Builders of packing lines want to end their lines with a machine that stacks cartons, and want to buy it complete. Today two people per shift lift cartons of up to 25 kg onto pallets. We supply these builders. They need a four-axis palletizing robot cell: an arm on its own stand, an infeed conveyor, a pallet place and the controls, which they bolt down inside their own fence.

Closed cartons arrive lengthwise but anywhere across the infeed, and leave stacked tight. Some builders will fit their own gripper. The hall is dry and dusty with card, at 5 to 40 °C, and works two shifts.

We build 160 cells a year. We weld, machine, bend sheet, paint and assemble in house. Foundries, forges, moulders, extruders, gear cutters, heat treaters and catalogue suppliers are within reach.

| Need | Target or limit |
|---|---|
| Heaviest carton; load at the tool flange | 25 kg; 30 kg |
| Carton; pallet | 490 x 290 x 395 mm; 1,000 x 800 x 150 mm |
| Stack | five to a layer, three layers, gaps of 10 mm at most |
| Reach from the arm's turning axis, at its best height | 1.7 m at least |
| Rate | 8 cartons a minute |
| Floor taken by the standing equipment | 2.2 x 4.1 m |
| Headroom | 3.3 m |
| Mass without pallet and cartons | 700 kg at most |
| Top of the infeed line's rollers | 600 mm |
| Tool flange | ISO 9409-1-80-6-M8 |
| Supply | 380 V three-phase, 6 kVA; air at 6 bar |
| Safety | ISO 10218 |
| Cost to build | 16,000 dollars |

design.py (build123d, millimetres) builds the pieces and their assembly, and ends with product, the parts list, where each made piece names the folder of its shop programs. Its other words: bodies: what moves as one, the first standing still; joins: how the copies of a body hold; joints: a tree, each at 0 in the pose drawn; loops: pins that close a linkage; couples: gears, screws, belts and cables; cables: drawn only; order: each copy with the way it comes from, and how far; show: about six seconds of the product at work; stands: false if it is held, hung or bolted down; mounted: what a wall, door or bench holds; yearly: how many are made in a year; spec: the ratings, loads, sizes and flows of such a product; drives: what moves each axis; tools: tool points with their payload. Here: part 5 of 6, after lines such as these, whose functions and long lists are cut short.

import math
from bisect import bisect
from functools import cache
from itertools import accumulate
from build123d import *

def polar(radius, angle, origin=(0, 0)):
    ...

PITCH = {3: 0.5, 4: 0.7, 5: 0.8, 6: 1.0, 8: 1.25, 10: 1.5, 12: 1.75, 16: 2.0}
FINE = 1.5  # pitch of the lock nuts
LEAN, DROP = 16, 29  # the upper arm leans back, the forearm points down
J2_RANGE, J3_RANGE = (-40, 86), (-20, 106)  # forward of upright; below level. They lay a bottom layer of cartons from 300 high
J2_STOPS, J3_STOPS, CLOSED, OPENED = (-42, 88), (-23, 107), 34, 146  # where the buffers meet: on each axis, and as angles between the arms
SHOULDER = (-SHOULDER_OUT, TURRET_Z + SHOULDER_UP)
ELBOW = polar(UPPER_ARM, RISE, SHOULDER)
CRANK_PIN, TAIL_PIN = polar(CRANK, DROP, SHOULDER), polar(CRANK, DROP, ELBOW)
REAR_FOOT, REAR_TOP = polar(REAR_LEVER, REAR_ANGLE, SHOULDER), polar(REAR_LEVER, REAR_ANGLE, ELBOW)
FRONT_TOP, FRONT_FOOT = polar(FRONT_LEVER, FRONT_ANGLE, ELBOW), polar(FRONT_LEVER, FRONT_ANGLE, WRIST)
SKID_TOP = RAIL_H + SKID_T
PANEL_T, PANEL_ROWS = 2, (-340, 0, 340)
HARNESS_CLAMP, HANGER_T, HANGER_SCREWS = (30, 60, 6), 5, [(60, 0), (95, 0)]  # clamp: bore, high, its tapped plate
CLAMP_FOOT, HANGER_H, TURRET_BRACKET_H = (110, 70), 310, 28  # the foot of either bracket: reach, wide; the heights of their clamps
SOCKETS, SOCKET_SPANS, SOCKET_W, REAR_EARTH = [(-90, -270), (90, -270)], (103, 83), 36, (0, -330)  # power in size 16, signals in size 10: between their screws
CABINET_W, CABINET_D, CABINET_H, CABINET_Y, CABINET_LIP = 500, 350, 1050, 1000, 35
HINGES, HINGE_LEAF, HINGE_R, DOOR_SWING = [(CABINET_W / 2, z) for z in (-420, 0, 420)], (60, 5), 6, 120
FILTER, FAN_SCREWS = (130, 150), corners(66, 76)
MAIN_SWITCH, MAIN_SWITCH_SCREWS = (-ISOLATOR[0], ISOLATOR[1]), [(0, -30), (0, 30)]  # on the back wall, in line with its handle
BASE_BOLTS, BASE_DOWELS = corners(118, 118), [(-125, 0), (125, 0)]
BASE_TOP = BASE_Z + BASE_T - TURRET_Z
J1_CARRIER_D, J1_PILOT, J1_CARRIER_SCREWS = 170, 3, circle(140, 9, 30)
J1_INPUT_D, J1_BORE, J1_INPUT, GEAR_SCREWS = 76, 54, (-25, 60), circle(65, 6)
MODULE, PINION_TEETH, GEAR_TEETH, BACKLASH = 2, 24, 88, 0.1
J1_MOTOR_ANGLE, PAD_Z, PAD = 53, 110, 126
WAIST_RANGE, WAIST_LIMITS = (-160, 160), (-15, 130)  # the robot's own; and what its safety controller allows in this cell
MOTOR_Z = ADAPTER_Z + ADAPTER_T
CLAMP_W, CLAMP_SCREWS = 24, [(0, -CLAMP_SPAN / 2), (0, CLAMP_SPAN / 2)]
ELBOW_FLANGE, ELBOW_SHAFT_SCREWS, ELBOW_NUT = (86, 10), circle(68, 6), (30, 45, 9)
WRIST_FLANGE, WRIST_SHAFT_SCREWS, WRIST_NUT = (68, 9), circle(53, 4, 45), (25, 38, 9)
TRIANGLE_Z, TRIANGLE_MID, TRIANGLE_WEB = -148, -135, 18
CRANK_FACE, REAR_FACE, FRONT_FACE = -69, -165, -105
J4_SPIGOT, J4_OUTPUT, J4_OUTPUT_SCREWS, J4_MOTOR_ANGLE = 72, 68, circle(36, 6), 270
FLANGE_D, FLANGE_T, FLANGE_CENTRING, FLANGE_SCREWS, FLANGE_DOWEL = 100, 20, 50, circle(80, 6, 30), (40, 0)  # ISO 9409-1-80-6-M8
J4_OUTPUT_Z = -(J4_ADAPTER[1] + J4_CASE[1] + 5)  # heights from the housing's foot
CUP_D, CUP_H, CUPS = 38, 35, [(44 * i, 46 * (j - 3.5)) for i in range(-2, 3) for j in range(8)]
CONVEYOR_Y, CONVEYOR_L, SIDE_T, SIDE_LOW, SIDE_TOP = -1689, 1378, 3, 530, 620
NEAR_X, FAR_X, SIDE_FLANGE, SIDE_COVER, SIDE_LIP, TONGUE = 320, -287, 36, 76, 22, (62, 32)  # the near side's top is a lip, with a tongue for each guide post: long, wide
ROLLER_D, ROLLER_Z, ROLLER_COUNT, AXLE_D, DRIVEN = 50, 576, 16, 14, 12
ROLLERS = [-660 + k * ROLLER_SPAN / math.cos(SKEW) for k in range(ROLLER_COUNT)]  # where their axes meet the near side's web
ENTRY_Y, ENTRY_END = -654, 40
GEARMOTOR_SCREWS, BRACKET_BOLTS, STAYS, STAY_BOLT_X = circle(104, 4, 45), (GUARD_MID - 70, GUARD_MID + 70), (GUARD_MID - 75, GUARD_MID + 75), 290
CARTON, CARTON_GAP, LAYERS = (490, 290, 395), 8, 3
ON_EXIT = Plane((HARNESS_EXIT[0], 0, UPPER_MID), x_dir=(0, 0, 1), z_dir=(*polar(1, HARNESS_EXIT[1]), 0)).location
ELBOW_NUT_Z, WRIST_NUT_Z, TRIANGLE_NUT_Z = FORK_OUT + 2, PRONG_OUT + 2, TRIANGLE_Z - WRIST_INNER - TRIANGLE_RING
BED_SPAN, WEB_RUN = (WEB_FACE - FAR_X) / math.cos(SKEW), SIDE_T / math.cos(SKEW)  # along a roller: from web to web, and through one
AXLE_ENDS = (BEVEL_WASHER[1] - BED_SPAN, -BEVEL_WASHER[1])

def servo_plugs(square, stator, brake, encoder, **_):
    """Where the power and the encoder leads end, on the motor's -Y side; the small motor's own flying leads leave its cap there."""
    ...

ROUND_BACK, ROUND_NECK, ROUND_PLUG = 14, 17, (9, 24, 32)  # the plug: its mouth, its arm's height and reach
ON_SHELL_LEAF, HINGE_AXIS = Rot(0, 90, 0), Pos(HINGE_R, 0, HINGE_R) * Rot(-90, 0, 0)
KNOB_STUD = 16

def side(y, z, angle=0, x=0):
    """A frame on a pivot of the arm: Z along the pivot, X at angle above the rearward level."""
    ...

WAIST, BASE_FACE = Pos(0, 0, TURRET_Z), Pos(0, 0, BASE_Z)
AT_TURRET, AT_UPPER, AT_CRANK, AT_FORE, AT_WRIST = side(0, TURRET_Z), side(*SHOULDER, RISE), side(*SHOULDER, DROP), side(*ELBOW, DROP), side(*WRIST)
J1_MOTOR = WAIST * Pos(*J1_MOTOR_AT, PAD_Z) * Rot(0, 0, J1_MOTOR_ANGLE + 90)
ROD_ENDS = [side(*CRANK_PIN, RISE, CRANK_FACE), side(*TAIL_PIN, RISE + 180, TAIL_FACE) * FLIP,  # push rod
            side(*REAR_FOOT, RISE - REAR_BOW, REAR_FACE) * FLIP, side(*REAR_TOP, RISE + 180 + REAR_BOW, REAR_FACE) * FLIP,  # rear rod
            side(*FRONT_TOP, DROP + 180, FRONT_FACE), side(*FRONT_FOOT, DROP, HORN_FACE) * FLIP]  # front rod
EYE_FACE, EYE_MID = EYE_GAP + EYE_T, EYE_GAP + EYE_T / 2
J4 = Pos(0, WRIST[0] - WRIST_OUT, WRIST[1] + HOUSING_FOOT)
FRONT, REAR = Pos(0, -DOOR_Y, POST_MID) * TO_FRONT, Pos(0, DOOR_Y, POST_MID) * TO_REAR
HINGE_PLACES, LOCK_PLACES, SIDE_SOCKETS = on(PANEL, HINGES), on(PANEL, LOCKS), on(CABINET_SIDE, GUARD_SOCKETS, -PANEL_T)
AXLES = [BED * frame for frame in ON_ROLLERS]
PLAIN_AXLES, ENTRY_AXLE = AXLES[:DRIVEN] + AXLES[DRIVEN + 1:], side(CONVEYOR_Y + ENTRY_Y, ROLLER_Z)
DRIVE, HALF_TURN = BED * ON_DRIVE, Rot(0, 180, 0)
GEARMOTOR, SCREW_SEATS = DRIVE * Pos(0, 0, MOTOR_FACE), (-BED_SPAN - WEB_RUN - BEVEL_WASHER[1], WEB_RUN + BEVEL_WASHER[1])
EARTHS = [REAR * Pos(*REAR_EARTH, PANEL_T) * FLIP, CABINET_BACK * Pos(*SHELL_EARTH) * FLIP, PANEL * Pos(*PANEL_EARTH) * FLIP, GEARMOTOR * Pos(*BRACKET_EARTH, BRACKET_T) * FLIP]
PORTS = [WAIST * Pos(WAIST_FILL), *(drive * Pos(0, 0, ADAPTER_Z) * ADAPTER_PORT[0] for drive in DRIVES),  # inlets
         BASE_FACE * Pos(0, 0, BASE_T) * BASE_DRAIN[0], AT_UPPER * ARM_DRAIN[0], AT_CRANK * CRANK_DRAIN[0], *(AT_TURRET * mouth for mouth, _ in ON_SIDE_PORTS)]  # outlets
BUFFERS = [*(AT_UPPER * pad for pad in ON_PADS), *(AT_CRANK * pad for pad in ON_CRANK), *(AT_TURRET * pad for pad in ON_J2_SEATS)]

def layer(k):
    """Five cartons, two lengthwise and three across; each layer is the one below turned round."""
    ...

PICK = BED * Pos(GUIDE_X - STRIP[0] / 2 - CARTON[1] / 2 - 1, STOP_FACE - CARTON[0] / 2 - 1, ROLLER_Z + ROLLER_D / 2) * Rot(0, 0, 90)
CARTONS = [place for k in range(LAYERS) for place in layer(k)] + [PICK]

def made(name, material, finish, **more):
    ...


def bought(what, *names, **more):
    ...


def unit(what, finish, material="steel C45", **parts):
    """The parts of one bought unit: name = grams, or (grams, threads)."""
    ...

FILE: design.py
def threads(d, z0, z1, points=((0, 0),), male=False, pitch=None):
    return [{"male": male, "d": d, "pitch": pitch or PITCH[d], "from": [x, y, z0], "to": [x, y, z1]} for x, y in points]


def axle_threads(start, end):
    return threads(8, start, start + 16) + threads(8, end, end - 16)


def each(name, last, first=1):
    return [f"{name}-{k}" for k in range(first, last + 1)]


def lot(name, size, k):
    """The k-th lot (from 1) of a name's copies."""
    return each(name, k * size, (k - 1) * size + 1)


def one(*names, k=1):
    return [f"{name}-{k}" for name in names]


def point(frame, *local):
    return [round(v, 3) for v in (frame * Pos(*local or (0, 0, 0))).position]


def way(frame, *local):
    return [round(v, 5) for v in ((frame * Pos(*local)).position - frame.position).normalized()]


WHITE, GREY, BLACK, DARK = "#f1f1f3 paint", "#d9dadd paint", "#17171a paint", "#2b2b31 paint"
S235, DC01, ALLOY, C45, AL, A356 = "mild steel S235", "steel DC01", "alloy steel 42CrMo4", "steel C45", "aluminium 6061-T6", "aluminium A356"
ROLLER_KIND = "conveyor roller 50, cut to 612.5, M8 ends, two 06B sprockets of 16 teeth"
J1_RATIO, SHOULDER_RATIO, J4_RATIO = 36.75, 121, 50  # the J1 gears bring the waist to 135

PIECES = {}
for name in ("Skid rail", "Skid plate", "Anchor foot", "Sensor guard", "Post", "Front tie", "Side tie", "Top plate", "Riser", "Riser plate", "Door stop", "Harness hanger"):
    PIECES |= made(name, S235, "#e4e4e8 paint")
for name in ("Side panel", "Door", "Rear panel", "Cabinet floor", "Cabinet shell", "Cabinet roof", "Cabinet sill", "Cabinet panel"):
    PIECES |= made(name, DC01, "#e4e4e8 paint" if "Cabinet" not in name else "#cfd2d3 paint")
for name in ("Near side", "Far side", "Leg", "Leg plug", "Leg plate", "Brace", "Stretcher", "Cross tie", "Entry bracket", "End stop", "Motor bracket", "Motor stay"):
    PIECES |= made(name, S235, "#c4c6ca paint")
for name in ("Elbow sleeve", "Wrist sleeve", "Elbow spacer", "Wrist spacer", "Triangle ring", "Cable tube", "Tool flange"):
    PIECES |= made(name, C45, "blackened steel")
for name in ("Elbow cover", "Wrist cover", "Triangle cap", "Rod cap", "J4 adapter"):
    PIECES |= made(name, AL, "black anodised aluminium")
for name in ("Stem flange", "Stem tube", "Stem foot", "Gusset"):
    PIECES |= made(name, AL, WHITE)
for entry in (
    made("Battery board", "FR4", "green"), made("Base plate", S235, BLACK), made("Turret", "ductile iron", WHITE), made("Centre gear", "case-hardening steel 16MnCr5", "steel"),
    made("Pinion", "case-hardening steel 16MnCr5", "steel"), made("End washer", S235, "blackened steel"), made("Motor adapter", AL, "aluminium"), made("Upper arm", A356, WHITE),
    made("Crank", "ductile iron", WHITE), made("Push rod", A356, WHITE), made("Forearm", A356, DARK), made("Triangle", "ductile iron", WHITE), made("Wrist housing", A356, GREY),
    made("Elbow shaft", ALLOY, "blackened steel"), made("Wrist shaft", ALLOY, "blackened steel"), made("Rod pin", ALLOY, "blackened steel"), made("Rod eye", S235, BLACK),
    made("Rear rod tube", S235, GREY), made("Front rod tube", S235, BLACK), made("Manifold", "aluminium 6063-T6", "aluminium"), made("End plate", AL, "aluminium"),
    made("End gasket", "rubber NBR", "black rubber"), made("Chain guard", DC01, "#c4c6ca paint"), made("Chain cover", DC01, "#c4c6ca paint"),
    made("Rear rod eye", S235, GREY, folder="rod_eye"), made("Guide post", "stainless steel 303", "stainless steel"),
    made("Guide rod", "stainless steel 303", "stainless steel"), made("Guide bar", AL, "aluminium"), made("Guide strip", "HDPE", "#3fc495 plastic"),
    made("Stop block", "structural steel S355", "blackened steel"), made("Waist buffer", "TPU", "black plastic"), made("Turret bracket", S235, BLACK), made("Flanged pin", ALLOY, "blackened steel"),
    made("J4 washer", S235, "blackened steel"), made("Socket plate", S235, GREY), made("Chain comb", DC01, "#c4c6ca paint"), made("Buffer", "TPU", "#d2cf3c plastic"),
    made("Bevel washer", S235, "zinc steel"),

    # The screws of the arm, the head and the conveyor's rollers and drive go in with thread locker, which also seals the grease plugs and the carriers' screws; the carriers' faces take liquid gasket.
    bought("ISO4762 M3x8", "Board screw"), bought("ISO4762 M4x10", "Connector screw", "Screen screw"), bought("ISO4762 M4x8", "Plate screw"), bought("ISO4762 M5x16", "Tube screw", "Wrist shaft screw", "J4 motor screw", "J4 input screw", "End screw"),
    bought("ISO4762 M5x20", "Gear screw", "Foot screw"), bought("ISO4762 M5x45", "Clamp screw", "J4 case screw", "Ejector screw"), bought("ISO4762 M5x65", "Harness clamp screw"),
    bought("ISO4762 M6x10", "Controller screw", "Earth screw"), bought("ISO4762 M6x12", "Leg bolt", "Motor bracket bolt", "Stay bolt", "Regulator screw"), bought("ISO4762 M6x16", "Elbow shaft screw", "Hanger screw", "J4 output screw", "Bracket foot bolt"),
    bought("ISO4762 M6x20", "Tie bolt"), bought("ISO4762 M8x16", "Gearmotor screw", "Cabinet bolt"), bought("ISO4762 M8x20", "Pinion screw"),
    bought("ISO4762 M8x25", "J1 motor screw", "Stem screw"), bought("ISO4762 M8x30", "Input screw"), bought("ISO4762 M8x45", "Case screw", finish="blackened steel"),
    bought("ISO4762 M10x90", "J1 case screw", finish="blackened steel"), bought("ISO4762 M12x40", "J1 carrier screw", "Shoulder motor screw"),
    bought("ISO4762 M12x90", "Carrier screw", finish="blackened steel"), bought("ISO4762 M12x30", "Stop screw", finish="blackened steel"),
    bought("ISO7380 M6x20", "Buffer screw", "Pad screw", finish="blackened steel"), bought("ISO4017 M16x45", "Base bolt", finish="blackened steel"),
    bought("ISO7380 M5x8", "Door screw", "Pendant screw", "Cover screw", "Clip screw"), bought("ISO7380 M5x10", "Hinge screw", "Switch screw", "Fan screw"),
    bought("ISO7380 M5x12", "Side panel screw"), bought("ISO7380 M6x10", "Guard screw"), bought("ISO7380 M6x12", "Bracket screw"),
    bought("ISO7380 M8x16", "Pin screw", "Entry screw", "Post screw"), bought("ISO7380 M8x25", "Far axle screw", "Near axle screw"), bought("ISO10642 M4x12", "Wrist cover screw", finish="blackened steel"),
    bought("ISO10642 M5x16", "Elbow cover screw", "Cap screw", "Pin flange screw", finish="blackened steel"), bought("ISO10642 M6x20", "Guide screw"), bought("ISO10642 M4x16", "Strip screw"),
    bought("ISO4026 M8x8", "Grease plug", "Vent plug"), bought("ISO4035 M16", "Foot nut"), bought("ISO2338 12x40", "Base dowel"), bought("ISO2338 8x20", "Flange dowel"),
    bought("STANDOFF M3x12", "Standoff"), bought("CLINCH M4", "Small clinch nut"), bought("CLINCH M5", "Clinch nut", "Cover nut"), bought("CLINCH M6", "Floor nut", "Bed nut"),
    bought("STUD M6x12", "Earth stud"), bought("ISO4032 M6", "Earth nut"),  # a toothed washer and the lead's ring lug lie under each nut
    bought("BEARING 6205", "Rod inner ring", "Rod outer ring"),  # with C3 play, for its tight seat
    bought("ORING 195x3", "J1 O-ring"), bought("ORING 167x3", "Shoulder O-ring"), bought("ORING 50x2.5", "Tube O-ring"),
    bought("ORING 110x1.5", "J1 motor O-ring"), bought("ORING 114x1.5", "Motor O-ring"),

    unit("diamond locating pin 10 x 20, hardened and ground, shank p6, head 9.96", "steel", "bearing steel 100Cr6", Carrier_dowel=10),
    unit("diamond locating pin 8 x 24, hardened and ground, shank p6, head 7.96", "steel", "bearing steel 100Cr6", J1_carrier_dowel=8),
    unit("diamond locating pin 6 x 16, hardened and ground, shank p6, head 5.96", "steel", "bearing steel 100Cr6", J1_case_dowel=2.8),
    unit("diamond locating pin 5 x 12, hardened and ground, shank p6, head 4.96", "steel", "bearing steel 100Cr6", J4_dowel=1.4),
    unit("blind rivet nut M5, small head", "zinc steel", Post_nut=(1.4, threads(5, 0, -10))), unit("blind rivet nut M8, small head", "zinc steel", Rail_nut=(4.6, threads(8, 0, -14))),
    unit("cylindrical roller bearing NUP 205 C3, 25 x 52 x 15, 27 kN static", "steel", "bearing steel 100Cr6", Push_inner_ring=45, Push_outer_ring=95),  # the push rod carries 10.5 kN at most
    unit("cable bush for a hole of 56", "black rubber", "rubber NBR", Cheek_bush=45), unit("bush for conduit 25 in a hole of 48", "black rubber", "rubber NBR", Conduit_bush=18),
    unit("oval blanking grommet for a hole of 76 x 44", "black rubber", "rubber NBR", Window_grommet=45), unit("cushioned P-clip 17, DIN 3016", "zinc steel", Lead_clip=8),
    unit("hollow cycloidal reducer 36.75:1, 1176 N m, with main bearings for 3920 N m of tilt, 7840 in an emergency stop", "#6b625c steel", J1_case=10700, J1_carrier=(9200, threads(12, BASE_TOP - J1_PILOT, BASE_TOP + 19, J1_CARRIER_SCREWS)),
         J1_input=(1100, threads(5, J1_INPUT[1], J1_INPUT[1] - 13, GEAR_SCREWS))),
    unit("two-stage cycloidal reducer 121:1, 784 N m, with main bearings", "steel", Shoulder_case=5200, Shoulder_carrier=7000, Shoulder_input=500),
    unit("strain wave reducer size 25, 50:1, 51 N m, 127 at peak, greased for life, with cross-roller bearing for 156 N m of tilt", "#6b625c steel", J4_case=850, J4_output=(520, threads(6, J4_OUTPUT_Z, J4_OUTPUT_Z + 12, J4_OUTPUT_SCREWS)), J4_wave_generator=130),
    unit("AC servo motor 130 frame, 380 V 2 kW, 6.4 N m, 3000 rpm, with 24 V brake and 23-bit multi-turn encoder", BLACK, J1_stator=5200, J1_rotor=(1900, threads(8, -55, -36)), J1_brake=1300, J1_encoder=300),
    unit("AC servo motor 180 frame, 380 V 2 kW, 9.5 N m, 3000 rpm at most, with 24 V brake and 23-bit multi-turn encoder", BLACK, Shoulder_stator=8200, Shoulder_rotor=(3600, threads(8, -65, -46)),
         Shoulder_brake=2400, Shoulder_encoder=400),
    unit("AC servo motor 60 frame, 380 V 400 W, 1.3 N m, 3000 rpm, with 24 V brake and 23-bit multi-turn encoder", BLACK, J4_stator=900, J4_rotor=(300, threads(5, -30, -16)), J4_brake=400, J4_encoder=100),
    unit("taper roller bearing 32008 X, 40 x 68 x 19", "steel", "bearing steel 100Cr6", Elbow_cone=180, Elbow_cup=95),
    unit("taper roller bearing 32006 X, 30 x 55 x 17", "steel", "bearing steel 100Cr6", Wrist_cone=115, Wrist_cup=60),
    unit("shaft seal 50 x 65 x 8", "black rubber", "rubber NBR", Tube_seal=18), unit("shaft seal 50 x 62 x 7", "black rubber", "rubber NBR", Elbow_seal=14),
    unit("shaft seal 38 x 50 x 7", "black rubber", "rubber NBR", Wrist_seal=10), unit("shaft seal 32 x 47 x 7", "black rubber", "rubber NBR", Rod_seal=10),
    unit("lock nut KMK 6, M30 x 1.5, with locking insert", "blackened steel", Elbow_nut=(60, threads(30, 0, ELBOW_NUT[2], pitch=FINE))),
    unit("lock nut KMK 5, M25 x 1.5, with locking insert", "blackened steel", Wrist_nut=(40, threads(25, 0, WRIST_NUT[2], pitch=FINE))),
    unit("conduit clamp for 25", "white plastic", "PA6", Conduit_clamp=35), unit("cushioned P-clip 13, DIN 3016", "zinc steel", Hose_clip=7),
    unit("cable clamp for a bundle of 30, with rubber liner and tapped plate", "black plastic", "PA6", Harness_clamp=(120, threads(5, HARNESS_CLAMP[1] - HARNESS_CLAMP[2], HARNESS_CLAMP[1], CLAMP_SCREWS))),
    unit("bellows suction cup 38, M6 stem with sealing washer and check valve", "#d01818 rubber", "silicone", Suction_cup=(14, threads(6, 0, 6, male=True))),
    unit("vacuum ejector, 6 bar, with face seal, check valve, and 24 V supply and blow-off valves", "#d01818 paint", AL, Ejector=320),
    unit("vacuum switch 24 V, M5 port with sealing washer", "#e04040 plastic", "ABS", Vacuum_switch=(25, threads(5, 0, -5, male=True))),
    unit("filter regulator G1/4 with gauge and stand", "black plastic", AL, Filter_regulator=600), unit("bulkhead union for 8 tube, M14", "nickel", "brass C360", Air_union=(25, threads(14, 0, -20, male=True, pitch=1))),
    unit("panel nut M14 x 1", "nickel", "brass C360", Union_nut=(6, threads(14, 0, -5, pitch=1))), unit("pocket pull 90 x 38, snap-in", "black plastic", "ABS", Door_handle=14),
    unit("heavy-duty connector size 16, 32 pins and earth, 500 V 16 A, with hood", "#55585c paint", "aluminium A380", Base_connector=420),
    unit("heavy-duty connector size 10, 42 socket contacts, 250 V 10 A, with hood", "#55585c paint", "aluminium A380", Signal_connector=330),
    unit("panel socket M12: M-coded, 630 V 8 A, for motor and brake; A-coded for the encoder", "nickel", "brass C360", Wrist_socket=(18, threads(12, 0, ROUND_NECK, male=True, pitch=1))),
    unit("angled plug M12, coded as its socket", "black plastic", "PA6", Wrist_plug=(25, threads(12, ROUND_PLUG[0], ROUND_NECK, pitch=1))),
    unit("panel socket M12, 8 poles, for a two-channel safety circuit", "nickel", "brass C360", Guard_socket=(18, threads(12, 0, ROUND_NECK, male=True, pitch=1))),
    unit("panel nut M12 x 1", "nickel", "brass C360", Socket_nut=(5, threads(12, 0, -5, pitch=1))),
    unit("screw-on hinge 60 with a stop at 120 degrees", "black paint", Hinge_leaf=120, Hinge_flap=70), unit("self-adhesive EPDM foam seal 12 x 5", "black rubber", "foam", Door_seal=30),
    unit("quarter-turn cam lock 22, square key", "chrome", Lock_barrel=(35, threads(22, 0, -12, male=True, pitch=1)), Lock_cam=35),
    unit("filter fan 120, 24 V 8 W, 100 m3/h", "#8a8d90 plastic", "ABS", Filter_fan=(450, threads(5, 0, 10, FAN_SCREWS))), unit("filter mat 130 x 150 in a self-adhesive frame", "#3a3d42 plastic", "ABS", Vent_filter=40),
    unit("photo-eye M18, diffuse, 24 V", "#33433c plastic", "ABS", **{"Photo-eye": (40, threads(18, 0, -50, male=True, pitch=1))}), unit("panel nut M18 x 1", "nickel", "brass C360", Eye_nut=(8, threads(18, 0, -5, pitch=1))),
    unit("robot controller 380 V 6 kVA: four servo drives, brake relays, 24 V 10 A supply, two-channel safety controller with safe axis limits, conveyor inverter, breakers and fan", "#8a8d90 paint", DC01, Controller=32000),
    unit("touch screen 7 inch, 24 V", "#3a3d42 plastic", "ABS", Screen=600), unit("teach pendant with enabling switch, stop button and holder", "#6f7880 plastic", "ABS", Pendant=1300),
    unit("push button 22, 24 V", "#3d7ad0 plastic", "PA6", Push_button=(40, threads(22, 0, -12, male=True, pitch=1))),
    unit("emergency stop button 22, two channels", "#d01818 plastic", "PA6", Stop_button=(60, threads(22, 0, -12, male=True, pitch=1))),
    unit("key switch 22, teach and automatic, two channels, 24 V", "black plastic", "PA6", Mode_switch=(70, threads(22, 0, -12, male=True, pitch=1))),
    unit("isolator switch 380 V 25 A, three poles, shrouded terminals, with extension shaft", "#8a8d90 plastic", "PA6", Main_switch=(300, threads(5, 0, 10, MAIN_SWITCH_SCREWS))),
    unit("door-coupling handle for the isolator; it holds the door shut while it is on", "#e8c020 plastic", "PA6", Isolator=(110, threads(22, 0, -12, male=True, pitch=1))),
    unit("stack light 24 V, three lamps", "#e4e4e8 plastic", "PC", Light_pole=(200, threads(22, 0, -12, male=True, pitch=1))), unit("stack light 24 V, three lamps", "#10b090 plastic", "PC", Green_lamp=50),
    unit("stack light 24 V, three lamps", "#f0a020 plastic", "PC", Amber_lamp=50), unit("stack light 24 V, three lamps", "#d81818 plastic", "PC", Red_lamp=50),
    unit("panel nut M22 x 1", "black plastic", "PA6", Panel_nut=(3, threads(22, 0, -5, pitch=1))), unit("cable gland M32, with an insert to suit its cables", "black plastic", "PA6", Cable_gland=(30, threads(32, 0, -10, male=True, pitch=1.5))),
    unit("gland nut M32 x 1.5", "black plastic", "PA6", Gland_nut=(5, threads(32, 0, -5, pitch=1.5))),
    unit(ROLLER_KIND, "zinc steel", Roller=1500, Roller_axle=(700, axle_threads(*AXLE_ENDS))),
    unit(ROLLER_KIND.replace("two", "three"), "zinc steel", Driven_roller=1650, Driven_axle=(700, axle_threads(*AXLE_ENDS))),
    unit("conveyor roller 50 x 327, M8 ends", "zinc steel", Entry_roller=650, Entry_axle=(380, axle_threads(FAR_X, ENTRY_END))),
    unit("roller chain 06B, 32 links with its connecting link", "blackened steel", Roller_chain=125), unit("roller chain 06B, 50 links with its connecting link", "blackened steel", Drive_chain=195),
    unit("geared motor 380 V 120 W, 130 rpm, 7.5 N m, with 06B sprocket of 16 teeth", BLACK, Gearmotor=(4200, threads(8, 0, -16, GEARMOTOR_SCREWS)), Gearmotor_output=350),
    unit("levelling foot 80, M16 x 100", "#22222c plastic", Levelling_foot=(300, threads(16, 26, 125, male=True))), unit("star knob 42, M8 x 16", "black plastic", "PA6", Star_knob=(25, threads(8, 0, -KNOB_STUD, male=True))),
    bought("plastic pallet 1000 x 800, nine feet", "Pallet", finish="#1040c8 plastic", material="HDPE", grams=5500, prop=True),
    bought("filled carton 490 x 290 x 395", "Carton", finish="#d9ac72 card", material="card", grams=12000, prop=True),
):
    PIECES |= entry
for name, size, z0, z1 in (("Elbow shaft", ELBOW_NUT, ELBOW_NUT_Z - 1, ELBOW_NUT_Z + 12), ("Elbow shaft", WRIST_NUT, TRIANGLE_NUT_Z - 1, TRIANGLE_NUT_Z - 14), ("Wrist shaft", WRIST_NUT, WRIST_NUT_Z - 1, WRIST_NUT_Z + 12)):
    PIECES[name].setdefault("threads", []).extend(threads(size[0], z0, z1, male=True, pitch=FINE))


PINS = ["Rod pin-1", "Flanged pin-1", "Rod pin-2", "Rod pin-3", "Flanged pin-2", "Flanged pin-3"]  # of the six rod ends
INNER_RINGS, OUTER_RINGS = (each(f"Push {part} ring", 2) + each(f"Rod {part} ring", 4) for part in ("inner", "outer"))


def flange_screws(k):
    name, number = PINS[k - 1].split("-")
    return lot("Pin flange screw", 3, int(number)) if name == "Flanged pin" else []


def on_pin(*ends):
    return [c for k in ends for c in (PINS[k - 1], INNER_RINGS[k - 1], *one("End washer", "Pin screw", k=k), *flange_screws(k))]


def in_eye(*ends):
    return [c for k in ends for c in (OUTER_RINGS[k - 1], *one("Rod seal", "Rod cap", k=k), *lot("Cap screw", 3, k))]


def buffers(*numbers):
    return [c for k in numbers for c in (f"Buffer-{k}", *lot("Pad screw", 2, k))]


def shoulder_drive(k):
    return one("Shoulder case", "Shoulder O-ring", "Motor adapter", "Motor O-ring", "Shoulder stator", "Shoulder brake", "Shoulder encoder", k=k) + lot("Case screw", 12, k) + lot("Shoulder motor screw", 4, k)


ROLLER_NAMES = [*each("Roller", DRIVEN), "Driven roller-1", *each("Roller", ROLLER_COUNT - 1, DRIVEN + 1)]
AXLE_NAMES = [*each("Roller axle", DRIVEN), "Driven axle-1", *each("Roller axle", ROLLER_COUNT - 1, DRIVEN + 1)]
BODIES = {
    "frame": ["Skid plate-1"],
    "turret": one("Turret", "J1 case", "J1 case dowel", "J1 O-ring", "Tube seal", "Turret bracket", "J1 motor O-ring", "J1 stator", "J1 brake", "J1 encoder") + each("J1 case screw", 12) + each("J1 motor screw", 4)
    + one("Earth screw", "Stop block", "Harness clamp", k=2) + lot("Stop screw", 4, 2) + lot("Hanger screw", 2, 2) + lot("Harness clamp screw", 2, 2) + ["Conduit clamp-4"] + lot("Clamp screw", 2, 4)
    + one("Lead clip", "Clip screw") + buffers(5, 6) + each("Cheek bush", 2) + each("Grease plug", 3) + each("Grease plug", 8, 7) + shoulder_drive(1) + shoulder_drive(2) + on_pin(3),
    "J1 input": one("J1 input", "Centre gear") + each("Gear screw", 6),
    "J1 rotor": one("J1 rotor", "Pinion", "Pinion screw") + ["End washer-7"],
    "J2 rotor": one("Shoulder rotor", "Shoulder input", "Input screw"),
    "J3 rotor": one("Shoulder rotor", "Shoulder input", "Input screw", k=2),
    "upper arm": one("Upper arm", "Shoulder carrier", "Carrier dowel", "Conduit bush", "Window grommet", "Elbow shaft", "Elbow spacer", "Elbow sleeve", "Elbow nut", "Triangle ring") + lot("Carrier screw", 6, 1) + buffers(1, 2)
    + ["Conduit clamp-5"] + lot("Clamp screw", 2, 5) + each("Elbow shaft screw", 6) + each("Elbow cone", 2) + each("Wrist cone", 4, 3) + ["Wrist spacer-2", "Wrist nut-2", "Grease plug-5"],
    "crank": ["Crank-1", "Shoulder carrier-2", "Carrier dowel-2", "Grease plug-6"] + buffers(3, 4) + lot("Carrier screw", 6, 2) + on_pin(1),
    "push rod": ["Push rod-1"] + in_eye(1, 2),
    "forearm": ["Forearm-1"] + [c for name in ("Elbow cup", "Elbow cover", "Elbow seal", "Conduit clamp", "Wrist cup", "Wrist cover", "Wrist seal") for c in each(name, 2)]
    + each("Elbow cover screw", 8) + each("Clamp screw", 4) + each("Wrist cover screw", 8) + on_pin(2),
    "triangle": one("Triangle", "Triangle cap") + ["Wrist cover-3", "Wrist seal-3"] + each("Wrist cup", 4, 3) + each("Wrist cover screw", 16, 9) + on_pin(4, 5),
    "rear rod": ["Rear rod tube-1"] + each("Rear rod eye", 2) + in_eye(3, 4),
    "front rod": ["Front rod tube-1"] + each("Rod eye", 2) + in_eye(5, 6),
    "wrist": one("Wrist housing", "Vent plug", "Socket plate", "Wrist shaft", "Wrist spacer", "Wrist sleeve", "Wrist nut", "J4 adapter", "J4 stator", "J4 brake", "J4 encoder", "J4 case") + each("Wrist cone", 2) + each("Wrist shaft screw", 4)
    + each("Plate screw", 3) + each("Wrist socket", 2) + each("Socket nut", 2) + each("Wrist plug", 2) + ["Conduit clamp-3"] + lot("Clamp screw", 2, 3) + each("J4 motor screw", 4) + each("J4 case screw", 8) + on_pin(6),
    "J4 rotor": one("J4 rotor", "J4 wave generator", "J4 washer", "J4 input screw"),
    "head": one("J4 output", "J4 dowel", "Tool flange", "Flange dowel", "Stem flange", "Stem tube", "Stem foot", "Hose clip", "Manifold", "Ejector", "Vacuum switch") + each("J4 output screw", 6) + each("Stem screw", 6) + each("Gusset", 4)
    + each("Foot screw", 6) + each("End gasket", 2) + each("End plate", 2) + each("End screw", 8) + each("Suction cup", len(CUPS)) + each("Ejector screw", 2),
    "cabinet door": one("Cabinet panel", "Door seal", "Screen", "Stop button", "Mode switch", "Isolator", "Pendant") + each("Push button", 2) + each("Lock barrel", 2) + each("Panel nut", 7) + each("Hinge flap", 3)
    + lot("Hinge screw", 6, 2) + each("Clinch nut", 14, 7) + each("Small clinch nut", 12, 9) + each("Screen screw", 4) + each("Pendant screw", 2) + one("Earth stud", "Earth nut", k=3) + one("Cable gland", "Gland nut", k=5),
    "lower lock": ["Lock cam-1"],
    "upper lock": ["Lock cam-2"],
    "conveyor drive": ["Gearmotor output-1"],
    "entry roller": ["Entry roller-1"],
    "carton": [f"Carton-{len(CARTONS)}"],
    **{f"roller {k + 1}": [name] for k, name in enumerate(ROLLER_NAMES)},
}


def hinge(name, parent, child, frame, **more):
    return {"name": name, "type": "hinge", "on": parent, "moves": child, "at": point(frame), "axis": way(frame, 0, 0, 1), **more}


# Forward and downward count as positive. The controller keeps the arms 35 to 145 degrees apart, inside their buffers, so J2 and J3 reach each end only with the other one following;
# each is listed with its whole range and the other at one setting
FOLD = 90 - LEAN - DROP
J2_RUN, J3_RUN = [LEAN + v for v in J2_RANGE], [v - DROP for v in J3_RANGE]
PLACE, HOIST = layer(LAYERS)[4].position, 800  # the next carton's place on the pallet, and how far it is lifted to clear the stack
SWING = (PICK.position + PLACE) / 2 + Vector(0, 0, 1).cross(PLACE - PICK.position) / 2  # a quarter turn about this takes it there
JOINTS = [
    hinge("waist", "frame", "turret", WAIST, range=list(WAIST_RANGE)),
    hinge("shoulder", "turret", "upper arm", side(*SHOULDER), range=J2_RUN, after={"elbow drive": sum(J2_RANGE) / 2 - DROP}),
    hinge("elbow drive", "turret", "crank", side(*SHOULDER), range=J3_RUN, after={"shoulder": LEAN + sum(J3_RANGE) / 2}),
    hinge("flange", "wrist", "head", J4, range=[-360, 360]),
    hinge("elbow", "upper arm", "forearm", side(*ELBOW), range=[FOLD - OPENED, FOLD - CLOSED]),
    hinge("crank pin", "crank", "push rod", side(*CRANK_PIN, 0, CRANK_FACE + EYE_MID), range=[CLOSED - FOLD, OPENED - FOLD]),
    hinge("triangle", "upper arm", "triangle", side(*ELBOW, 0, TRIANGLE_Z), range=[-v for v in J2_RUN[::-1]]),
    hinge("rear rod", "turret", "rear rod", side(*REAR_FOOT, 0, REAR_FACE - EYE_MID), range=J2_RUN),
    hinge("wrist", "forearm", "wrist", AT_WRIST, range=[-v for v in J3_RUN[::-1]]),
    hinge("front rod", "triangle", "front rod", side(*FRONT_TOP, 0, FRONT_FACE + EYE_MID), range=J3_RUN),
    hinge("J1 input", "turret", "J1 input", WAIST), hinge("J1 rotor", "turret", "J1 rotor", J1_MOTOR), hinge("J4 rotor", "wrist", "J4 rotor", J4),
    hinge("J2 rotor", "turret", "J2 rotor", side(*SHOULDER, 0, MOTOR_Z)), hinge("J3 rotor", "turret", "J3 rotor", side(*SHOULDER, 0, -MOTOR_Z)),
    hinge("cabinet door", "frame", "cabinet door", HINGE_PLACES[1] * HINGE_AXIS, range=[0, DOOR_SWING], after={"lower lock": 90, "upper lock": 90}),
    *(hinge(name, "cabinet door", name, LOCK_PLACES[k], holds_by=one("Lock cam", "Lock barrel", k=k + 1)) for k, name in enumerate(("lower lock", "upper lock"))),
    hinge("conveyor", "frame", "conveyor drive", GEARMOTOR), hinge("entry roller", "frame", "entry roller", ENTRY_AXLE),
    *(hinge(f"roller {k + 1}", "frame", f"roller {k + 1}", axle * Pos(0, 0, -BED_SPAN / 2)) for k, axle in enumerate(AXLES)),
    {"name": "carton", "type": "turn-slide", "on": "frame", "moves": "carton", "at": point(Pos(SWING)), "axis": [0, 0, 1], "range": {"slide": [0, HOIST], "turn": [0, 90]}, "loose": True,
     "after": {"waist": -60, "carton.slide": HOIST}},
]
LOOPS = [{"between": pair_of, "at": point(ROD_ENDS[k], 0, 0, EYE_MID), "axis": [1, 0, 0]} for k, pair_of in ((1, ["push rod", "forearm"]), (3, ["rear rod", "triangle"]), (5, ["front rod", "wrist"]))]
COUPLES = [
    {"follows": "J1 input", "drive": "waist", "ratio": -J1_RATIO, "between": ["J1 input-1", "J1 carrier-1"], "unit": True},
    {"follows": "J1 rotor", "drive": "J1 input", "ratio": -GEAR_TEETH / PINION_TEETH, "between": ["Pinion-1", "Centre gear-1"]},
    {"follows": "J2 rotor", "drive": "shoulder", "ratio": SHOULDER_RATIO, "between": ["Shoulder input-1", "Shoulder carrier-1"], "unit": True},
    {"follows": "J3 rotor", "drive": "elbow drive", "ratio": SHOULDER_RATIO, "between": ["Shoulder input-2", "Shoulder carrier-2"], "unit": True},
    {"follows": "J4 rotor", "drive": "flange", "ratio": -J4_RATIO, "between": ["J4 wave generator-1", "J4 output-1"], "unit": True},
    {"follows": f"roller {DRIVEN + 1}", "drive": "conveyor", "between": ["Driven roller-1", "Gearmotor output-1"], "belt": "Drive chain-1"},
    *({"follows": f"roller {k + 1}", "drive": f"roller {j + 1}", "between": [ROLLER_NAMES[k], ROLLER_NAMES[j]], "belt": f"Roller chain-{min(j, k) + 1}"}
      for k, j in [(k, k + 1) for k in range(DRIVEN - 1, -1, -1)] + [(k, k - 1) for k in range(DRIVEN + 1, ROLLER_COUNT)]),
]


def joined(how, firsts, seconds):
    """Joins each of firsts to its partner among seconds, or to the only one."""
    return [[a, b, how] for a, b in zip(firsts, seconds * len(firsts) if len(seconds) == 1 else seconds)]


ROD_EYES = each("Rear rod eye", 2) + each("Rod eye", 2)
STACKED = [(1, 4), (1, 5), (2, 3), (2, 4), (3, 2), (4, 1), (4, 2), (5, 1)]  # which carton of a layer lies on which of the one below
JOINS = [
    # MIG fillet welds
    *joined("weld", each("Skid rail", 2) + each("Anchor foot", 4) + ["Sensor guard-1"] + each("Post", 4), ["Skid plate-1"]),
    *joined("weld", each("Post", 4) + ["Riser-1"], ["Top plate-1"]), ["Riser plate-1", "Riser-1", "weld"],
    *[[f"{tie}-{k + 1}", f"Post-{p}", "weld"] for tie, ends in (("Front tie", ((3, 4), (1, 2))), ("Side tie", ((2, 3), (1, 4)))) for k in range(4) for p in ends[k % 2]],
    *joined("weld", each("Door stop", 4), [f"Post-{p}" for p in (3, 4, 1, 2)]), *joined("weld", one("Cabinet floor", "Cabinet roof") + each("Cabinet sill", 2), ["Cabinet shell-1"]),
    *joined("weld", each("Leg plug", 4), each("Leg", 4)), *joined("weld", each("Leg plate", 4), each("Leg", 4)), *joined("weld", each("Leg", 4), ["Brace-1"] * 2 + ["Brace-2"] * 2),
    *joined("weld", each("Brace", 2), ["Stretcher-1"]), *joined("weld", ROD_EYES, ["Rear rod tube-1"] * 2 + ["Front rod tube-1"] * 2),
    # TIG: a butt weld at the flange, fillets at the foot
    *joined("weld", one("Stem flange", "Stem foot") + each("Gusset", 4), ["Stem tube-1"]), *joined("weld", each("Gusset", 4), ["Stem foot-1"]),
    # The bearings' outer rings are tight by their seats' undersize. Round dowels, seals and rubber bushes are made oversize, and are drawn at the size of their seats
    *joined("crimp", each("Post nut", 12), [f"Post-{p}" for p in (4, 1, 2, 3) for _ in PANEL_ROWS]), *joined("crimp", each("Rail nut", 4), [f"Skid rail-{k}" for k in (2, 1, 1, 2)]),
    *joined("press", each("Small clinch nut", 12), ["Rear panel-1"] * 8 + ["Cabinet panel-1"] * 4), *joined("press", each("Floor nut", 4), ["Cabinet floor-1"]),
    *joined("press", each("Bed nut", 18), ["Near side-1"] * 8 + ["Far side-1"] * 8 + ["Motor bracket-1"] * 2), *joined("press", each("Cover nut", 8), ["Near side-1"] * 4 + ["Chain comb-1"] * 4),
    *joined("press", each("Earth stud", 4), one("Rear panel", "Cabinet shell", "Cabinet panel", "Motor bracket")), *joined("press", each("Cheek bush", 2), ["Turret-1"]), *joined("press", one("Conduit bush", "Window grommet"), ["Upper arm-1"]),
    *joined("press", each("Base dowel", 2), ["Riser plate-1"]), *joined("press", each("Standoff", 4), ["Rear panel-1"]), *joined("snap", each("Door handle", 2), ["Door-1"]),
    *joined("press", each("Clinch nut", 14), ["Cabinet shell-1"] * 6 + ["Cabinet panel-1"] * 8), ["Door seal-1", "Cabinet panel-1", "glue"], *joined("glue", each("Vent filter", 5), ["Cabinet shell-1"]),
    *joined("press", one("Tube seal", "J1 case dowel"), ["Turret-1"]), *joined("press", one("Flange dowel", "J4 dowel"), ["Tool flange-1"]),
    *joined("press", ["J1 carrier dowel-1", *each("Carrier dowel", 2)], one("Base plate", "Upper arm", "Crank")),
    *joined("press", each("Rod pin", 3), one("Crank", "Turret", "Triangle")), *joined("press", [INNER_RINGS[k] for k in (0, 2, 3)], each("Rod pin", 3)),
    *[join for names in (OUTER_RINGS, each("Rod seal", 6)) for join in joined("press", names, ["Push rod-1"] * 2 + ROD_EYES)],
    *joined("press", each("Elbow cup", 2) + each("Wrist cup", 2), ["Forearm-1"]), *joined("press", each("Wrist cup", 4, 3), ["Triangle-1"]),
    *joined("press", each("Elbow seal", 2) + each("Wrist seal", 3), each("Elbow cover", 2) + each("Wrist cover", 3)),
    *joined("rests", lot("Carton", 5, 1), ["Pallet-1"]), *[[f"Carton-{5 * k + a}", f"Carton-{5 * k - 5 + b}", "rests"] for k in range(1, LAYERS) for a, b in STACKED],
]

ABOVE, BELOW, RIGHT, LEFT, BEFORE, BEHIND = [0, 0, 1], [0, 0, -1], [1, 0, 0], [-1, 0, 0], [0, -1, 0], [0, 1, 0]


def put(names, origin=None, travel=60, **more):
    return {"put": [names] if isinstance(names, str) else names, **({"from": origin, "travel": travel} if origin else {}), **more}


def group(name, *steps):
    return {"group": name, "steps": list(steps)}


def both_sides(name, size=1, travel=60, first=1):
    """The lot on the +x side, then that on the -x side."""
    return [put(lot(name, size, first), RIGHT, travel), put(lot(name, size, first + 1), LEFT, travel)]


def against(direction):
    return [-v for v in direction]


TO_NEAR, TO_FAR = way(DRIVE, 0, 0, 1), way(DRIVE, 0, 0, -1)  # along the rollers
CAP_SIDE = [RIGHT, LEFT, LEFT, LEFT, RIGHT, LEFT]


def fill_eyes(*ends):
    return [step for k in ends for step in (put([INNER_RINGS[k - 1], OUTER_RINGS[k - 1]], CAP_SIDE[k - 1]), put(f"Rod seal-{k}", against(CAP_SIDE[k - 1])))]


def fit_pin(k):
    origin = against(CAP_SIDE[k - 1])
    return [put(PINS[k - 1], origin, 80)] + [put(screws, origin, 20) for screws in [flange_screws(k)] if screws]


def close_eyes(*ends):
    return [put(names, CAP_SIDE[k - 1], 25) for k in ends for names in (f"End washer-{k}", f"Pin screw-{k}", f"Rod cap-{k}", lot("Cap screw", 3, k))]


def sealed_cover(size, k, origin):
    return [group(f"{size} cover {k}", put(f"{size} cover-{k}"), put(f"{size} seal-{k}", against(origin), 20)), put(f"@{size} cover {k}", origin, 20), put(lot(f"{size} cover screw", 4, k), origin, 20)]


def bearings(size, k, origin):
    return put(one(f"{size} cone", f"{size} cup", k=k), origin, 40)


def plug_port(k):
    return put(f"Grease plug-{k}", way(PORTS[k - 1], 0, 0, 1), 15)


def fit_buffers(*numbers):
    return [put(names, way(BUFFERS[k - 1], 0, 0, 1), 40) for k in numbers for names in (f"Buffer-{k}", lot("Pad screw", 2, k))]


def fit_clamp(k, travel=60):
    return [put(f"Conduit clamp-{k}", RIGHT, travel), put(lot("Clamp screw", 2, k), RIGHT, travel)]


def hang_clamp(k):
    return [put(f"Harness clamp-{k}", BEHIND), put(lot("Harness clamp screw", 2, k), BEFORE, 70)]


def earth(k):
    inward = way(EARTHS[k - 1], 0, 0, 1)
    return [put(f"Earth stud-{k}", against(inward), 20), put(f"Earth nut-{k}", inward, 20)]


def shoulder_steps(k, origin):
    return [
        group(f"reducer {k}", put(one("Shoulder case", "Shoulder carrier", k=k)), put(f"Shoulder O-ring-{k}", origin, 20)), put(f"@reducer {k}", origin, 100), put(lot("Carrier screw", 6, k), origin, 120),
        put(f"Motor adapter-{k}", origin), put(lot("Case screw", 12, k), origin), put(f"Motor O-ring-{k}", origin, 20),
        group(f"motor {k}", put(one("Shoulder stator", "Shoulder rotor", "Shoulder brake", "Shoulder encoder", k=k)), put(f"Shoulder input-{k}", against(origin), 70), put(f"Input screw-{k}", against(origin), 40)),
        put(f"@motor {k}", origin, 110), put(lot("Shoulder motor screw", 4, k), origin, 45), plug_port(k + 1)]


ORDER = [
    put("Skid plate-1"), put(each("Skid rail", 2) + each("Anchor foot", 4), BELOW), put(each("Post", 4), ABOVE),
    put(["Front tie-1", "Front tie-3"], BEFORE, 150), put(["Front tie-2", "Front tie-4"], BEHIND, 150), put(["Side tie-1", "Side tie-3"], LEFT, 150), put(["Side tie-2", "Side tie-4"], RIGHT, 150),
    put("Sensor guard-1", RIGHT), put(each("Door stop", 2), BEFORE), put(each("Door stop", 4, 3), BEHIND), put("Top plate-1", ABOVE),
    group("riser", put("Riser-1"), put("Riser plate-1", ABOVE)), put("@riser", ABOVE), put(each("Base dowel", 2), ABOVE),
    *both_sides("Post nut", 6, 20), put(each("Rail nut", 4), ABOVE), put("Earth screw-1", path=[[0, 0, 100], [100, 0, 0], [0, 400, 0]]),
    group("waist",
          put("Turret-1"), put("Stop block-2", BELOW), put(lot("Stop screw", 4, 2) + ["J1 case dowel-1"], BELOW), put("Earth screw-2", ABOVE, 20), *fit_pin(3),
          *[put(f"Cheek bush-{k}", path=[[125 * s, 0, 0], [0, 0, 10], [0, -300, 0]]) for k, s in ((1, -1), (2, 1))], *fit_buffers(5, 6), plug_port(7), plug_port(8),
          group("waist reducer", put(one("J1 case", "J1 carrier", "J1 input")), put("J1 O-ring-1", ABOVE, 80), put("Centre gear-1", ABOVE), put(each("Gear screw", 6), ABOVE)),
          put("@waist reducer", BELOW, 130), put(each("J1 case screw", 12), BELOW, 100),
          group("base", put("Base plate-1"), put(one("Stop block", "J1 carrier dowel"), ABOVE), put(lot("Stop screw", 4, 1), ABOVE), put("Waist buffer-1", ABOVE), put("Buffer screw-1", BEHIND), plug_port(4)),
          put("@base", BELOW, 100), put(each("J1 carrier screw", 9), BELOW),
          group("cable tube", put("Cable tube-1"), put("Tube O-ring-1", ABOVE, 210)), put("@cable tube", BELOW, 250), put(each("Tube screw", 4), BELOW), put("Tube seal-1", ABOVE, 30),
          put("J1 motor O-ring-1", ABOVE, 20),
          group("waist motor", put(one("J1 stator", "J1 rotor", "J1 brake", "J1 encoder")), put("Pinion-1", BELOW), put("End washer-7", BELOW), put("Pinion screw-1", BELOW)),
          put("@waist motor", ABOVE, 100), put(each("J1 motor screw", 4), ABOVE, 30), plug_port(1),
          group("turret bracket", put("Turret bracket-1"), *hang_clamp(2), put("Lead clip-1", ABOVE), put("Clip screw-1", ABOVE)),
          put("@turret bracket", ABOVE, 400), put(lot("Hanger screw", 2, 2), ABOVE), *fit_clamp(4)),
    put("@waist", ABOVE), *[put(f"Base bolt-{k + 1}", path=[[0, 0, 48], [x, y, 0]]) for k, (x, y) in enumerate(BASE_BOLTS)],
    group("crank", put("Crank-1"), *fit_buffers(3, 4), put("Carrier dowel-2", LEFT), plug_port(6), *fit_pin(1), group("push rod", put("Push rod-1"), *fill_eyes(1, 2)), put("@push rod", RIGHT), *close_eyes(1)),

    put("@crank", ABOVE, 400),
    group("upper arm", put("Upper arm-1"), *fit_buffers(1, 2), *fit_clamp(5, 150), put("Window grommet-1", RIGHT), put("Carrier dowel-1", RIGHT), plug_port(5), put("Conduit bush-1", way(AT_UPPER * ON_EXIT, 0, 0, 1), 20)),
    put("@upper arm", way(AT_UPPER, 0.5, 1, 0), 400),
    *shoulder_steps(1, RIGHT), *shoulder_steps(2, LEFT),
    group("forearm",
          put("Forearm-1"), bearings("Elbow", 2, LEFT), put("Elbow spacer-1", RIGHT, 110), bearings("Elbow", 1, RIGHT), *sealed_cover("Elbow", 1, RIGHT), *sealed_cover("Elbow", 2, LEFT),
          bearings("Wrist", 2, LEFT), put("Wrist spacer-1", RIGHT), bearings("Wrist", 1, RIGHT), *sealed_cover("Wrist", 1, RIGHT), *sealed_cover("Wrist", 2, LEFT),
          *fit_clamp(1), *fit_clamp(2)),
    put("@forearm", ABOVE, 300), put("Elbow shaft-1", LEFT, 230), put(each("Elbow shaft screw", 6), LEFT, 25), put("Elbow sleeve-1", RIGHT, 70), put("Elbow nut-1", RIGHT, 20), *fit_pin(2), *close_eyes(2),
    group("triangle", put("Triangle-1"), bearings("Wrist", 4, LEFT), put("Wrist spacer-2", RIGHT), bearings("Wrist", 3, RIGHT), *sealed_cover("Wrist", 3, RIGHT), *fit_pin(4)),
    put("@triangle", LEFT, 90), put("Triangle ring-1", LEFT, 30), put("Wrist nut-2", LEFT, 20), put("Triangle cap-1", LEFT, 30), put(lot("Wrist cover screw", 4, 4), LEFT, 20),
    group("rear rod", put("Rear rod tube-1"), put("Rear rod eye-1", way(AT_UPPER, -1, 0, 0)), put("Rear rod eye-2", way(AT_UPPER, 1, 0, 0)), *fill_eyes(3, 4)), put("@rear rod", LEFT, 40), *close_eyes(3, 4),
    group("wrist",
          put("Wrist housing-1"), put("Vent plug-1", RIGHT),
          group("flange drive", put(one("J4 stator", "J4 rotor", "J4 brake", "J4 encoder")), put("J4 adapter-1", BELOW), put(each("J4 motor screw", 4), ABOVE, 20),
                *(put(name, BELOW) for name in one("J4 wave generator", "J4 washer", "J4 input screw"))),
          put("@flange drive", BELOW, 160), put(one("J4 case", "J4 output"), BELOW), put(each("J4 case screw", 8), BELOW),
          group("tool flange", put("Tool flange-1"), put("J4 dowel-1", ABOVE), put("Flange dowel-1", BELOW)), put("@tool flange", BELOW), put(each("J4 output screw", 6), BELOW),
          group("sockets", put("Socket plate-1"), put(each("Wrist socket", 2), LEFT), put(each("Socket nut", 2), RIGHT)), put("@sockets", RIGHT), put(each("Plate screw", 3), RIGHT), put(each("Wrist plug", 2), RIGHT)),
    put("@wrist", BEFORE, 150), put("Wrist shaft-1", LEFT, 140), put(each("Wrist shaft screw", 4), LEFT, 25), put("Wrist sleeve-1", RIGHT), put("Wrist nut-1", RIGHT, 20), *fit_clamp(3),
    group("front rod", put("Front rod tube-1"), put("Rod eye-1", way(AT_FORE, 1, 0, 0)), put("Rod eye-2", way(AT_FORE, -1, 0, 0)), *fill_eyes(5, 6)),
    put("@front rod", way(AT_FORE, 0, 1, 0), 120), *fit_pin(5), *fit_pin(6), *close_eyes(5, 6),
    group("stem", put("Stem foot-1"), put("Stem tube-1", ABOVE), put(each("Gusset", 4), ABOVE, 200), put("Stem flange-1", ABOVE)), put("@stem", BELOW),
    *[put(f"Stem screw-{k + 1}", path=[[0, 0, -28], [round(2 * x), round(2 * y), 0]]) for k, (x, y) in enumerate(FLANGE_SCREWS)],
    group("gripper",
          put("Manifold-1"), put("End gasket-1", BEFORE), put("End plate-1", BEFORE), put(lot("End screw", 4, 1), BEFORE), put("End gasket-2", BEHIND), put("End plate-2", BEHIND), put(lot("End screw", 4, 2), BEHIND),
          put(each("Suction cup", len(CUPS)), BELOW), put(one("Ejector", "Vacuum switch"), ABOVE), put(each("Ejector screw", 2), ABOVE)),
    put("@gripper", BELOW), put("Hose clip-1", LEFT), put(each("Foot screw", 6), ABOVE, 40),
    group("hanger", put("Harness hanger-1"), *hang_clamp(1)), put("@hanger", path=[[0, 0, 80], [400, 0, 0]]), put(lot("Hanger screw", 2, 1), path=[[0, 0, 90], [400, 0, 0]]),
    *both_sides("Side panel", travel=30), *both_sides("Side panel screw", 6, 20),
    group("door", put("Door-1"), put(each("Door handle", 2), BEFORE)), put("@door", BEFORE), put(lot("Door screw", 6, 1), BEFORE),
    group("rear panel",
          put("Rear panel-1"), put(each("Small clinch nut", 8), BEFORE), *earth(1), put(each("Standoff", 4), BEHIND),
          put("Battery board-1", BEFORE), put(each("Board screw", 4), BEFORE), put(one("Base connector", "Signal connector", "Air union"), BEHIND),
          put(each("Connector screw", 8), BEHIND), put("Union nut-1", BEFORE)),
    put("@rear panel", BEHIND), put(lot("Door screw", 6, 2), BEHIND), put("Filter regulator-1", ABOVE), put(each("Regulator screw", 2), ABOVE, 20), put("Photo-eye-1", RIGHT), put("Eye nut-1", path=[[-52, 0, 0], [0, 80, 0]]),
    group("cabinet",
          put("Cabinet floor-1"), put(each("Floor nut", 4), BELOW), put("Cabinet shell-1", ABOVE), *earth(2), put(each("Clinch nut", 6), path=[[10, 0, 0], [0, 0, CABINET_H]]), put(each("Cabinet sill", 2), BEHIND),
          put("Cabinet roof-1", ABOVE), put(one("Light pole", "Green lamp", "Amber lamp", "Red lamp"), ABOVE), put("Panel nut-8", BELOW), put(each("Cable gland", 3), BEFORE), put(each("Gland nut", 3), BEHIND),
          put("Cable gland-4", RIGHT), put(["Gland nut-4", "Filter fan-1"] + each("Guard socket", 3) + each("Vent filter", 2), path=[[-80, 0, 0], [0, 400, 0]]), put(each("Socket nut", 5, 3) + each("Fan screw", 4), RIGHT),
          put(each("Vent filter", 5, 3), path=[[80, 0, 0], [0, 400, 0]]), put("Main switch-1", BEHIND, 400), put(each("Switch screw", 2), BEFORE)),
    put("@cabinet", ABOVE), put(each("Cabinet bolt", 4), ABOVE), put("Controller-1", path=[[0, 0, 40], [0, 400, 0]]), put(each("Controller screw", 4), ABOVE),
    group("panel",
          put("Cabinet panel-1"), put(each("Clinch nut", 14, 7) + each("Small clinch nut", 12, 9), BEFORE), *earth(3), put("Door seal-1", BEFORE),
          put(one("Screen", "Stop button", "Mode switch", "Isolator", "Pendant") + each("Push button", 2) + ["Cable gland-5"], BEHIND, 80), put(each("Screen screw", 4) + each("Pendant screw", 2), BEHIND),
          put(each("Lock barrel", 2), BEHIND), put(each("Panel nut", 7) + ["Gland nut-5"], BEFORE, 80), put(each("Lock cam", 2), BEFORE),
          *(put(one("Hinge leaf", "Hinge flap", k=k), BEHIND) for k in (1, 2, 3)), put(lot("Hinge screw", 6, 2), BEHIND)),
    put("@panel", path=[[-18, 0, 0], [0, 80, 0]]), put(lot("Hinge screw", 6, 1), LEFT),
    group("conveyor",
          put("Stretcher-1"), put("Brace-1", BEHIND), put("Brace-2", BEFORE), put(["Leg-1", "Leg-4"], RIGHT), put(["Leg-2", "Leg-3"], LEFT), put(each("Leg plug", 4), BELOW), put(each("Leg plate", 4), ABOVE),
          *[step for k in range(1, 5) for step in (group(f"foot {k}", put(f"Levelling foot-{k}"), put(f"Foot nut-{k}", ABOVE, 70)), put(f"@foot {k}", BELOW))],
          group("near side", put("Near side-1"), put(each("Bed nut", 8), path=[[0, 0, 10], [-90, 0, 0]]), put(each("Cover nut", 4), path=[[0, 0, -10], [-90, 0, 0]]),
                put(each("Guide post", 3), ABOVE), put(each("Post screw", 3), path=[[0, 0, -25], [-90, 0, 0]])),
          group("far side", put("Far side-1"), put(each("Bed nut", 16, 9), path=[[0, 0, 10], [-90, 0, 0]])), put("@near side", ABOVE), put("@far side", ABOVE), put(each("Leg bolt", 8), BELOW, 20),
          *[put([axle, tube], path=[[0, -(y - ROLLERS[0]) - 300, 0]]) for axle, tube, y in zip(AXLE_NAMES[::-1], ROLLER_NAMES[::-1], ROLLERS[::-1])],
          put(lot("Bevel washer", ROLLER_COUNT, 1), ABOVE), put(lot("Bevel washer", ROLLER_COUNT, 2), path=[[0, 0, 27], [-3, 0, 3.5], [-25, 0, 0], [0, 0, 40]]),
          put(lot("Bevel washer", ROLLER_COUNT, 3), TO_FAR), put(each("Far axle screw", ROLLER_COUNT), TO_FAR), put(lot("Bevel washer", ROLLER_COUNT, 4), TO_NEAR), put(each("Near axle screw", ROLLER_COUNT), TO_NEAR),
          put(each("Roller chain", ROLLER_COUNT - 1), in_place="wound"),  # each is closed on its upper run, from above
          group("comb", put("Chain comb-1"), put(lot("Cover nut", 4, 2), ABOVE)), put("@comb", path=[[32 * v for v in TO_FAR], [0, 0, -80], [0, -CONVEYOR_L, 0]]), put(lot("Cover screw", 4, 2), BELOW, 20),
          group("end stop", put("Cross tie-2"), put("End stop-1", ABOVE), put(each("Bracket screw", 4, 3), ABOVE)), put("@end stop", BEHIND), put("Cross tie-1", BELOW), put(each("Tie bolt", 4), BELOW),
          put("Entry bracket-1", ABOVE), put(each("Bracket screw", 2), ABOVE), put(one("Entry axle", "Entry roller"), ABOVE), put("Entry screw-1", LEFT, 25), put("Entry screw-2", RIGHT, 25),
          group("conveyor motor", put("Motor bracket-1"), put(each("Bed nut", 18, 17), path=[[0, 0, 10], [60, 0, 0]]), *earth(4), put(one("Gearmotor", "Gearmotor output"), TO_FAR), put(each("Gearmotor screw", 4), TO_NEAR)),
          put("@conveyor motor", BELOW), put(each("Motor bracket bolt", 2), BELOW, 20), put("Drive chain-1", in_place="wound"),
          put(each("Motor stay", 2), path=[[0, 0, -50], [-700, 0, 0]]), put(each("Stay bolt", 2) + each("Bracket foot bolt", 2), BELOW, 20),
          put("Chain guard-1", RIGHT, 120), put(each("Guard screw", 2), RIGHT), put("Chain cover-1", ABOVE, 170), put(each("Cover screw", 4), ABOVE),
          group("guide", put("Guide bar-1"), put("Guide strip-1", ABOVE), put(lot("Strip screw", 4, 1), ABOVE), put("Guide strip-2", BELOW), put(lot("Strip screw", 4, 2), BELOW),
                put(each("Guide rod", 3), RIGHT), put(each("Guide screw", 3) + ["Photo-eye-2"], LEFT), put("Eye nut-2", RIGHT)),
          put("@guide", LEFT, 100), put(each("Star knob", 3), ABOVE)),
    put("@conveyor", BEFORE), put("Pallet-1", RIGHT), *[put(lot("Carton", 5, k + 1), ABOVE) for k in range(LAYERS)], put(f"Carton-{len(CARTONS)}", ABOVE, 200),
]


# ---- Cables and hoses ----

CELL = Location()
POWER, SIGNAL, HARNESS, AIR, EARTH = "black rubber", "#26262a rubber", "#cfc8e2 plastic", "#e6e6ee plastic", "#a8c020 rubber"


def course(body, frame, *steps):
    """Points of a cable's way on one body, each as (place, heading) in frame."""
    return [(body, Vector(point(frame, *place)), Vector(way(frame, *heading))) for place, heading in steps]


def fixed(*steps):
    return course("frame", CELL, *steps)


def cable(d, finish, *courses):
    return {"d": d, "finish": finish, "through": [[body, [round(v, 2) for v in place], [round(v, 4) for v in heading]] for part in courses for body, place, heading in part]}


def strand(spots, radius, angle):
    """One lead of a bundle: its offset from the middle is carried along without a twist."""
    out, across = [], Vector(*polar(1, angle))
    for k, (body, place, heading) in enumerate(spots):
        turn = spots[k - 1][2].cross(heading) if k else Vector()
        if turn.length > 1e-6:
            across = across.rotate(Axis((0, 0, 0), turn), spots[k - 1][2].get_angle(heading))
        out.append((body, place + across * radius, heading))
    return out


def from_socket(k, x, z):
    """From a contact behind a base connector, up into the pedestal."""
    return course("frame", REAR * Pos(*SOCKETS[k]), ((x, z, -20), BELOW))


def into_plug(body, frame, motor, k):
    return course(body, frame, (servo_plugs(**motor)[k], BEHIND))


def up_waist(lead):
    """Straight from the clamp on the skid to the clamp on the turret, 1.1 m: the waist twists it by 145 degrees a metre, and it hangs 6.5 clear of the tube all round."""
    spot = BUNDLE[lead]
    return fixed(*(((*spot, SKID_TOP + HANGER_H + s * CLAMP_W / 2), ABOVE) for s in (-1, 1))) + course("turret", WAIST, *(((*spot, z), ABOVE) for z in (BUNDLE_TOP - CLAMP_W, BUNDLE_TOP)))


BUNDLE = {"J1 power": (7, 7), "J2 power": (6.5, -7.5), "J3 power": (-7.7, 6.3), "J4 power": (-1.8, -10.8), "J1 encoder": (2.3, -0.1), "J2 encoder": (11.4, -0.2), "J3 encoder": (-0.3, 11.5), "J4 encoder": (-4, -1.7),
          "head": (-11.4, -1.3), "air": (-8.3, -7.1), "earth": (-0.3, 5.2)}  # torsion cables, for 180 degrees a metre; together they fill the clamps
BUNDLE_TOP, IN_CONDUIT, LEADS = PAD_Z + TURRET_BRACKET_H + CLAMP_W / 2, 5.5, ("power", "encoder")
IN_BUSH, IN_CLIP = [(-88, 125), (-78, 133)], [(2.5, -2.5), (-3.5, 3.5)]  # where the power and the encoder lead lie: low in a cheek's bush, and side by side in the clip
OVER_DRUM = [[[((54, 11, 209), (1, 0.2, 0)), ((90, 17, 184), (0.4, 0, -1)), ((81, 7, 137), (-1, -0.8, -1))],
              [((48, 15, 216), (1, -0.1, 0.3)), ((97, 12, 189), (0.4, 0, -1)), ((88, 1, 148), (-1, -0.7, -1))]],
             [[((-26, 6, 185), (-1, -0.2, 0.7)), ((-53, -18, 197), (-0.5, -1, 0.1)), ((-64, -81, 152), (-0.4, -0.4, -1))],
              [((-28, 10, 196), (-1, -0.4, 0.7)), ((-54, -21, 207), (-0.3, -1, -0.1)), ((-62, -72, 163), (-0.4, -0.3, -1))]]]
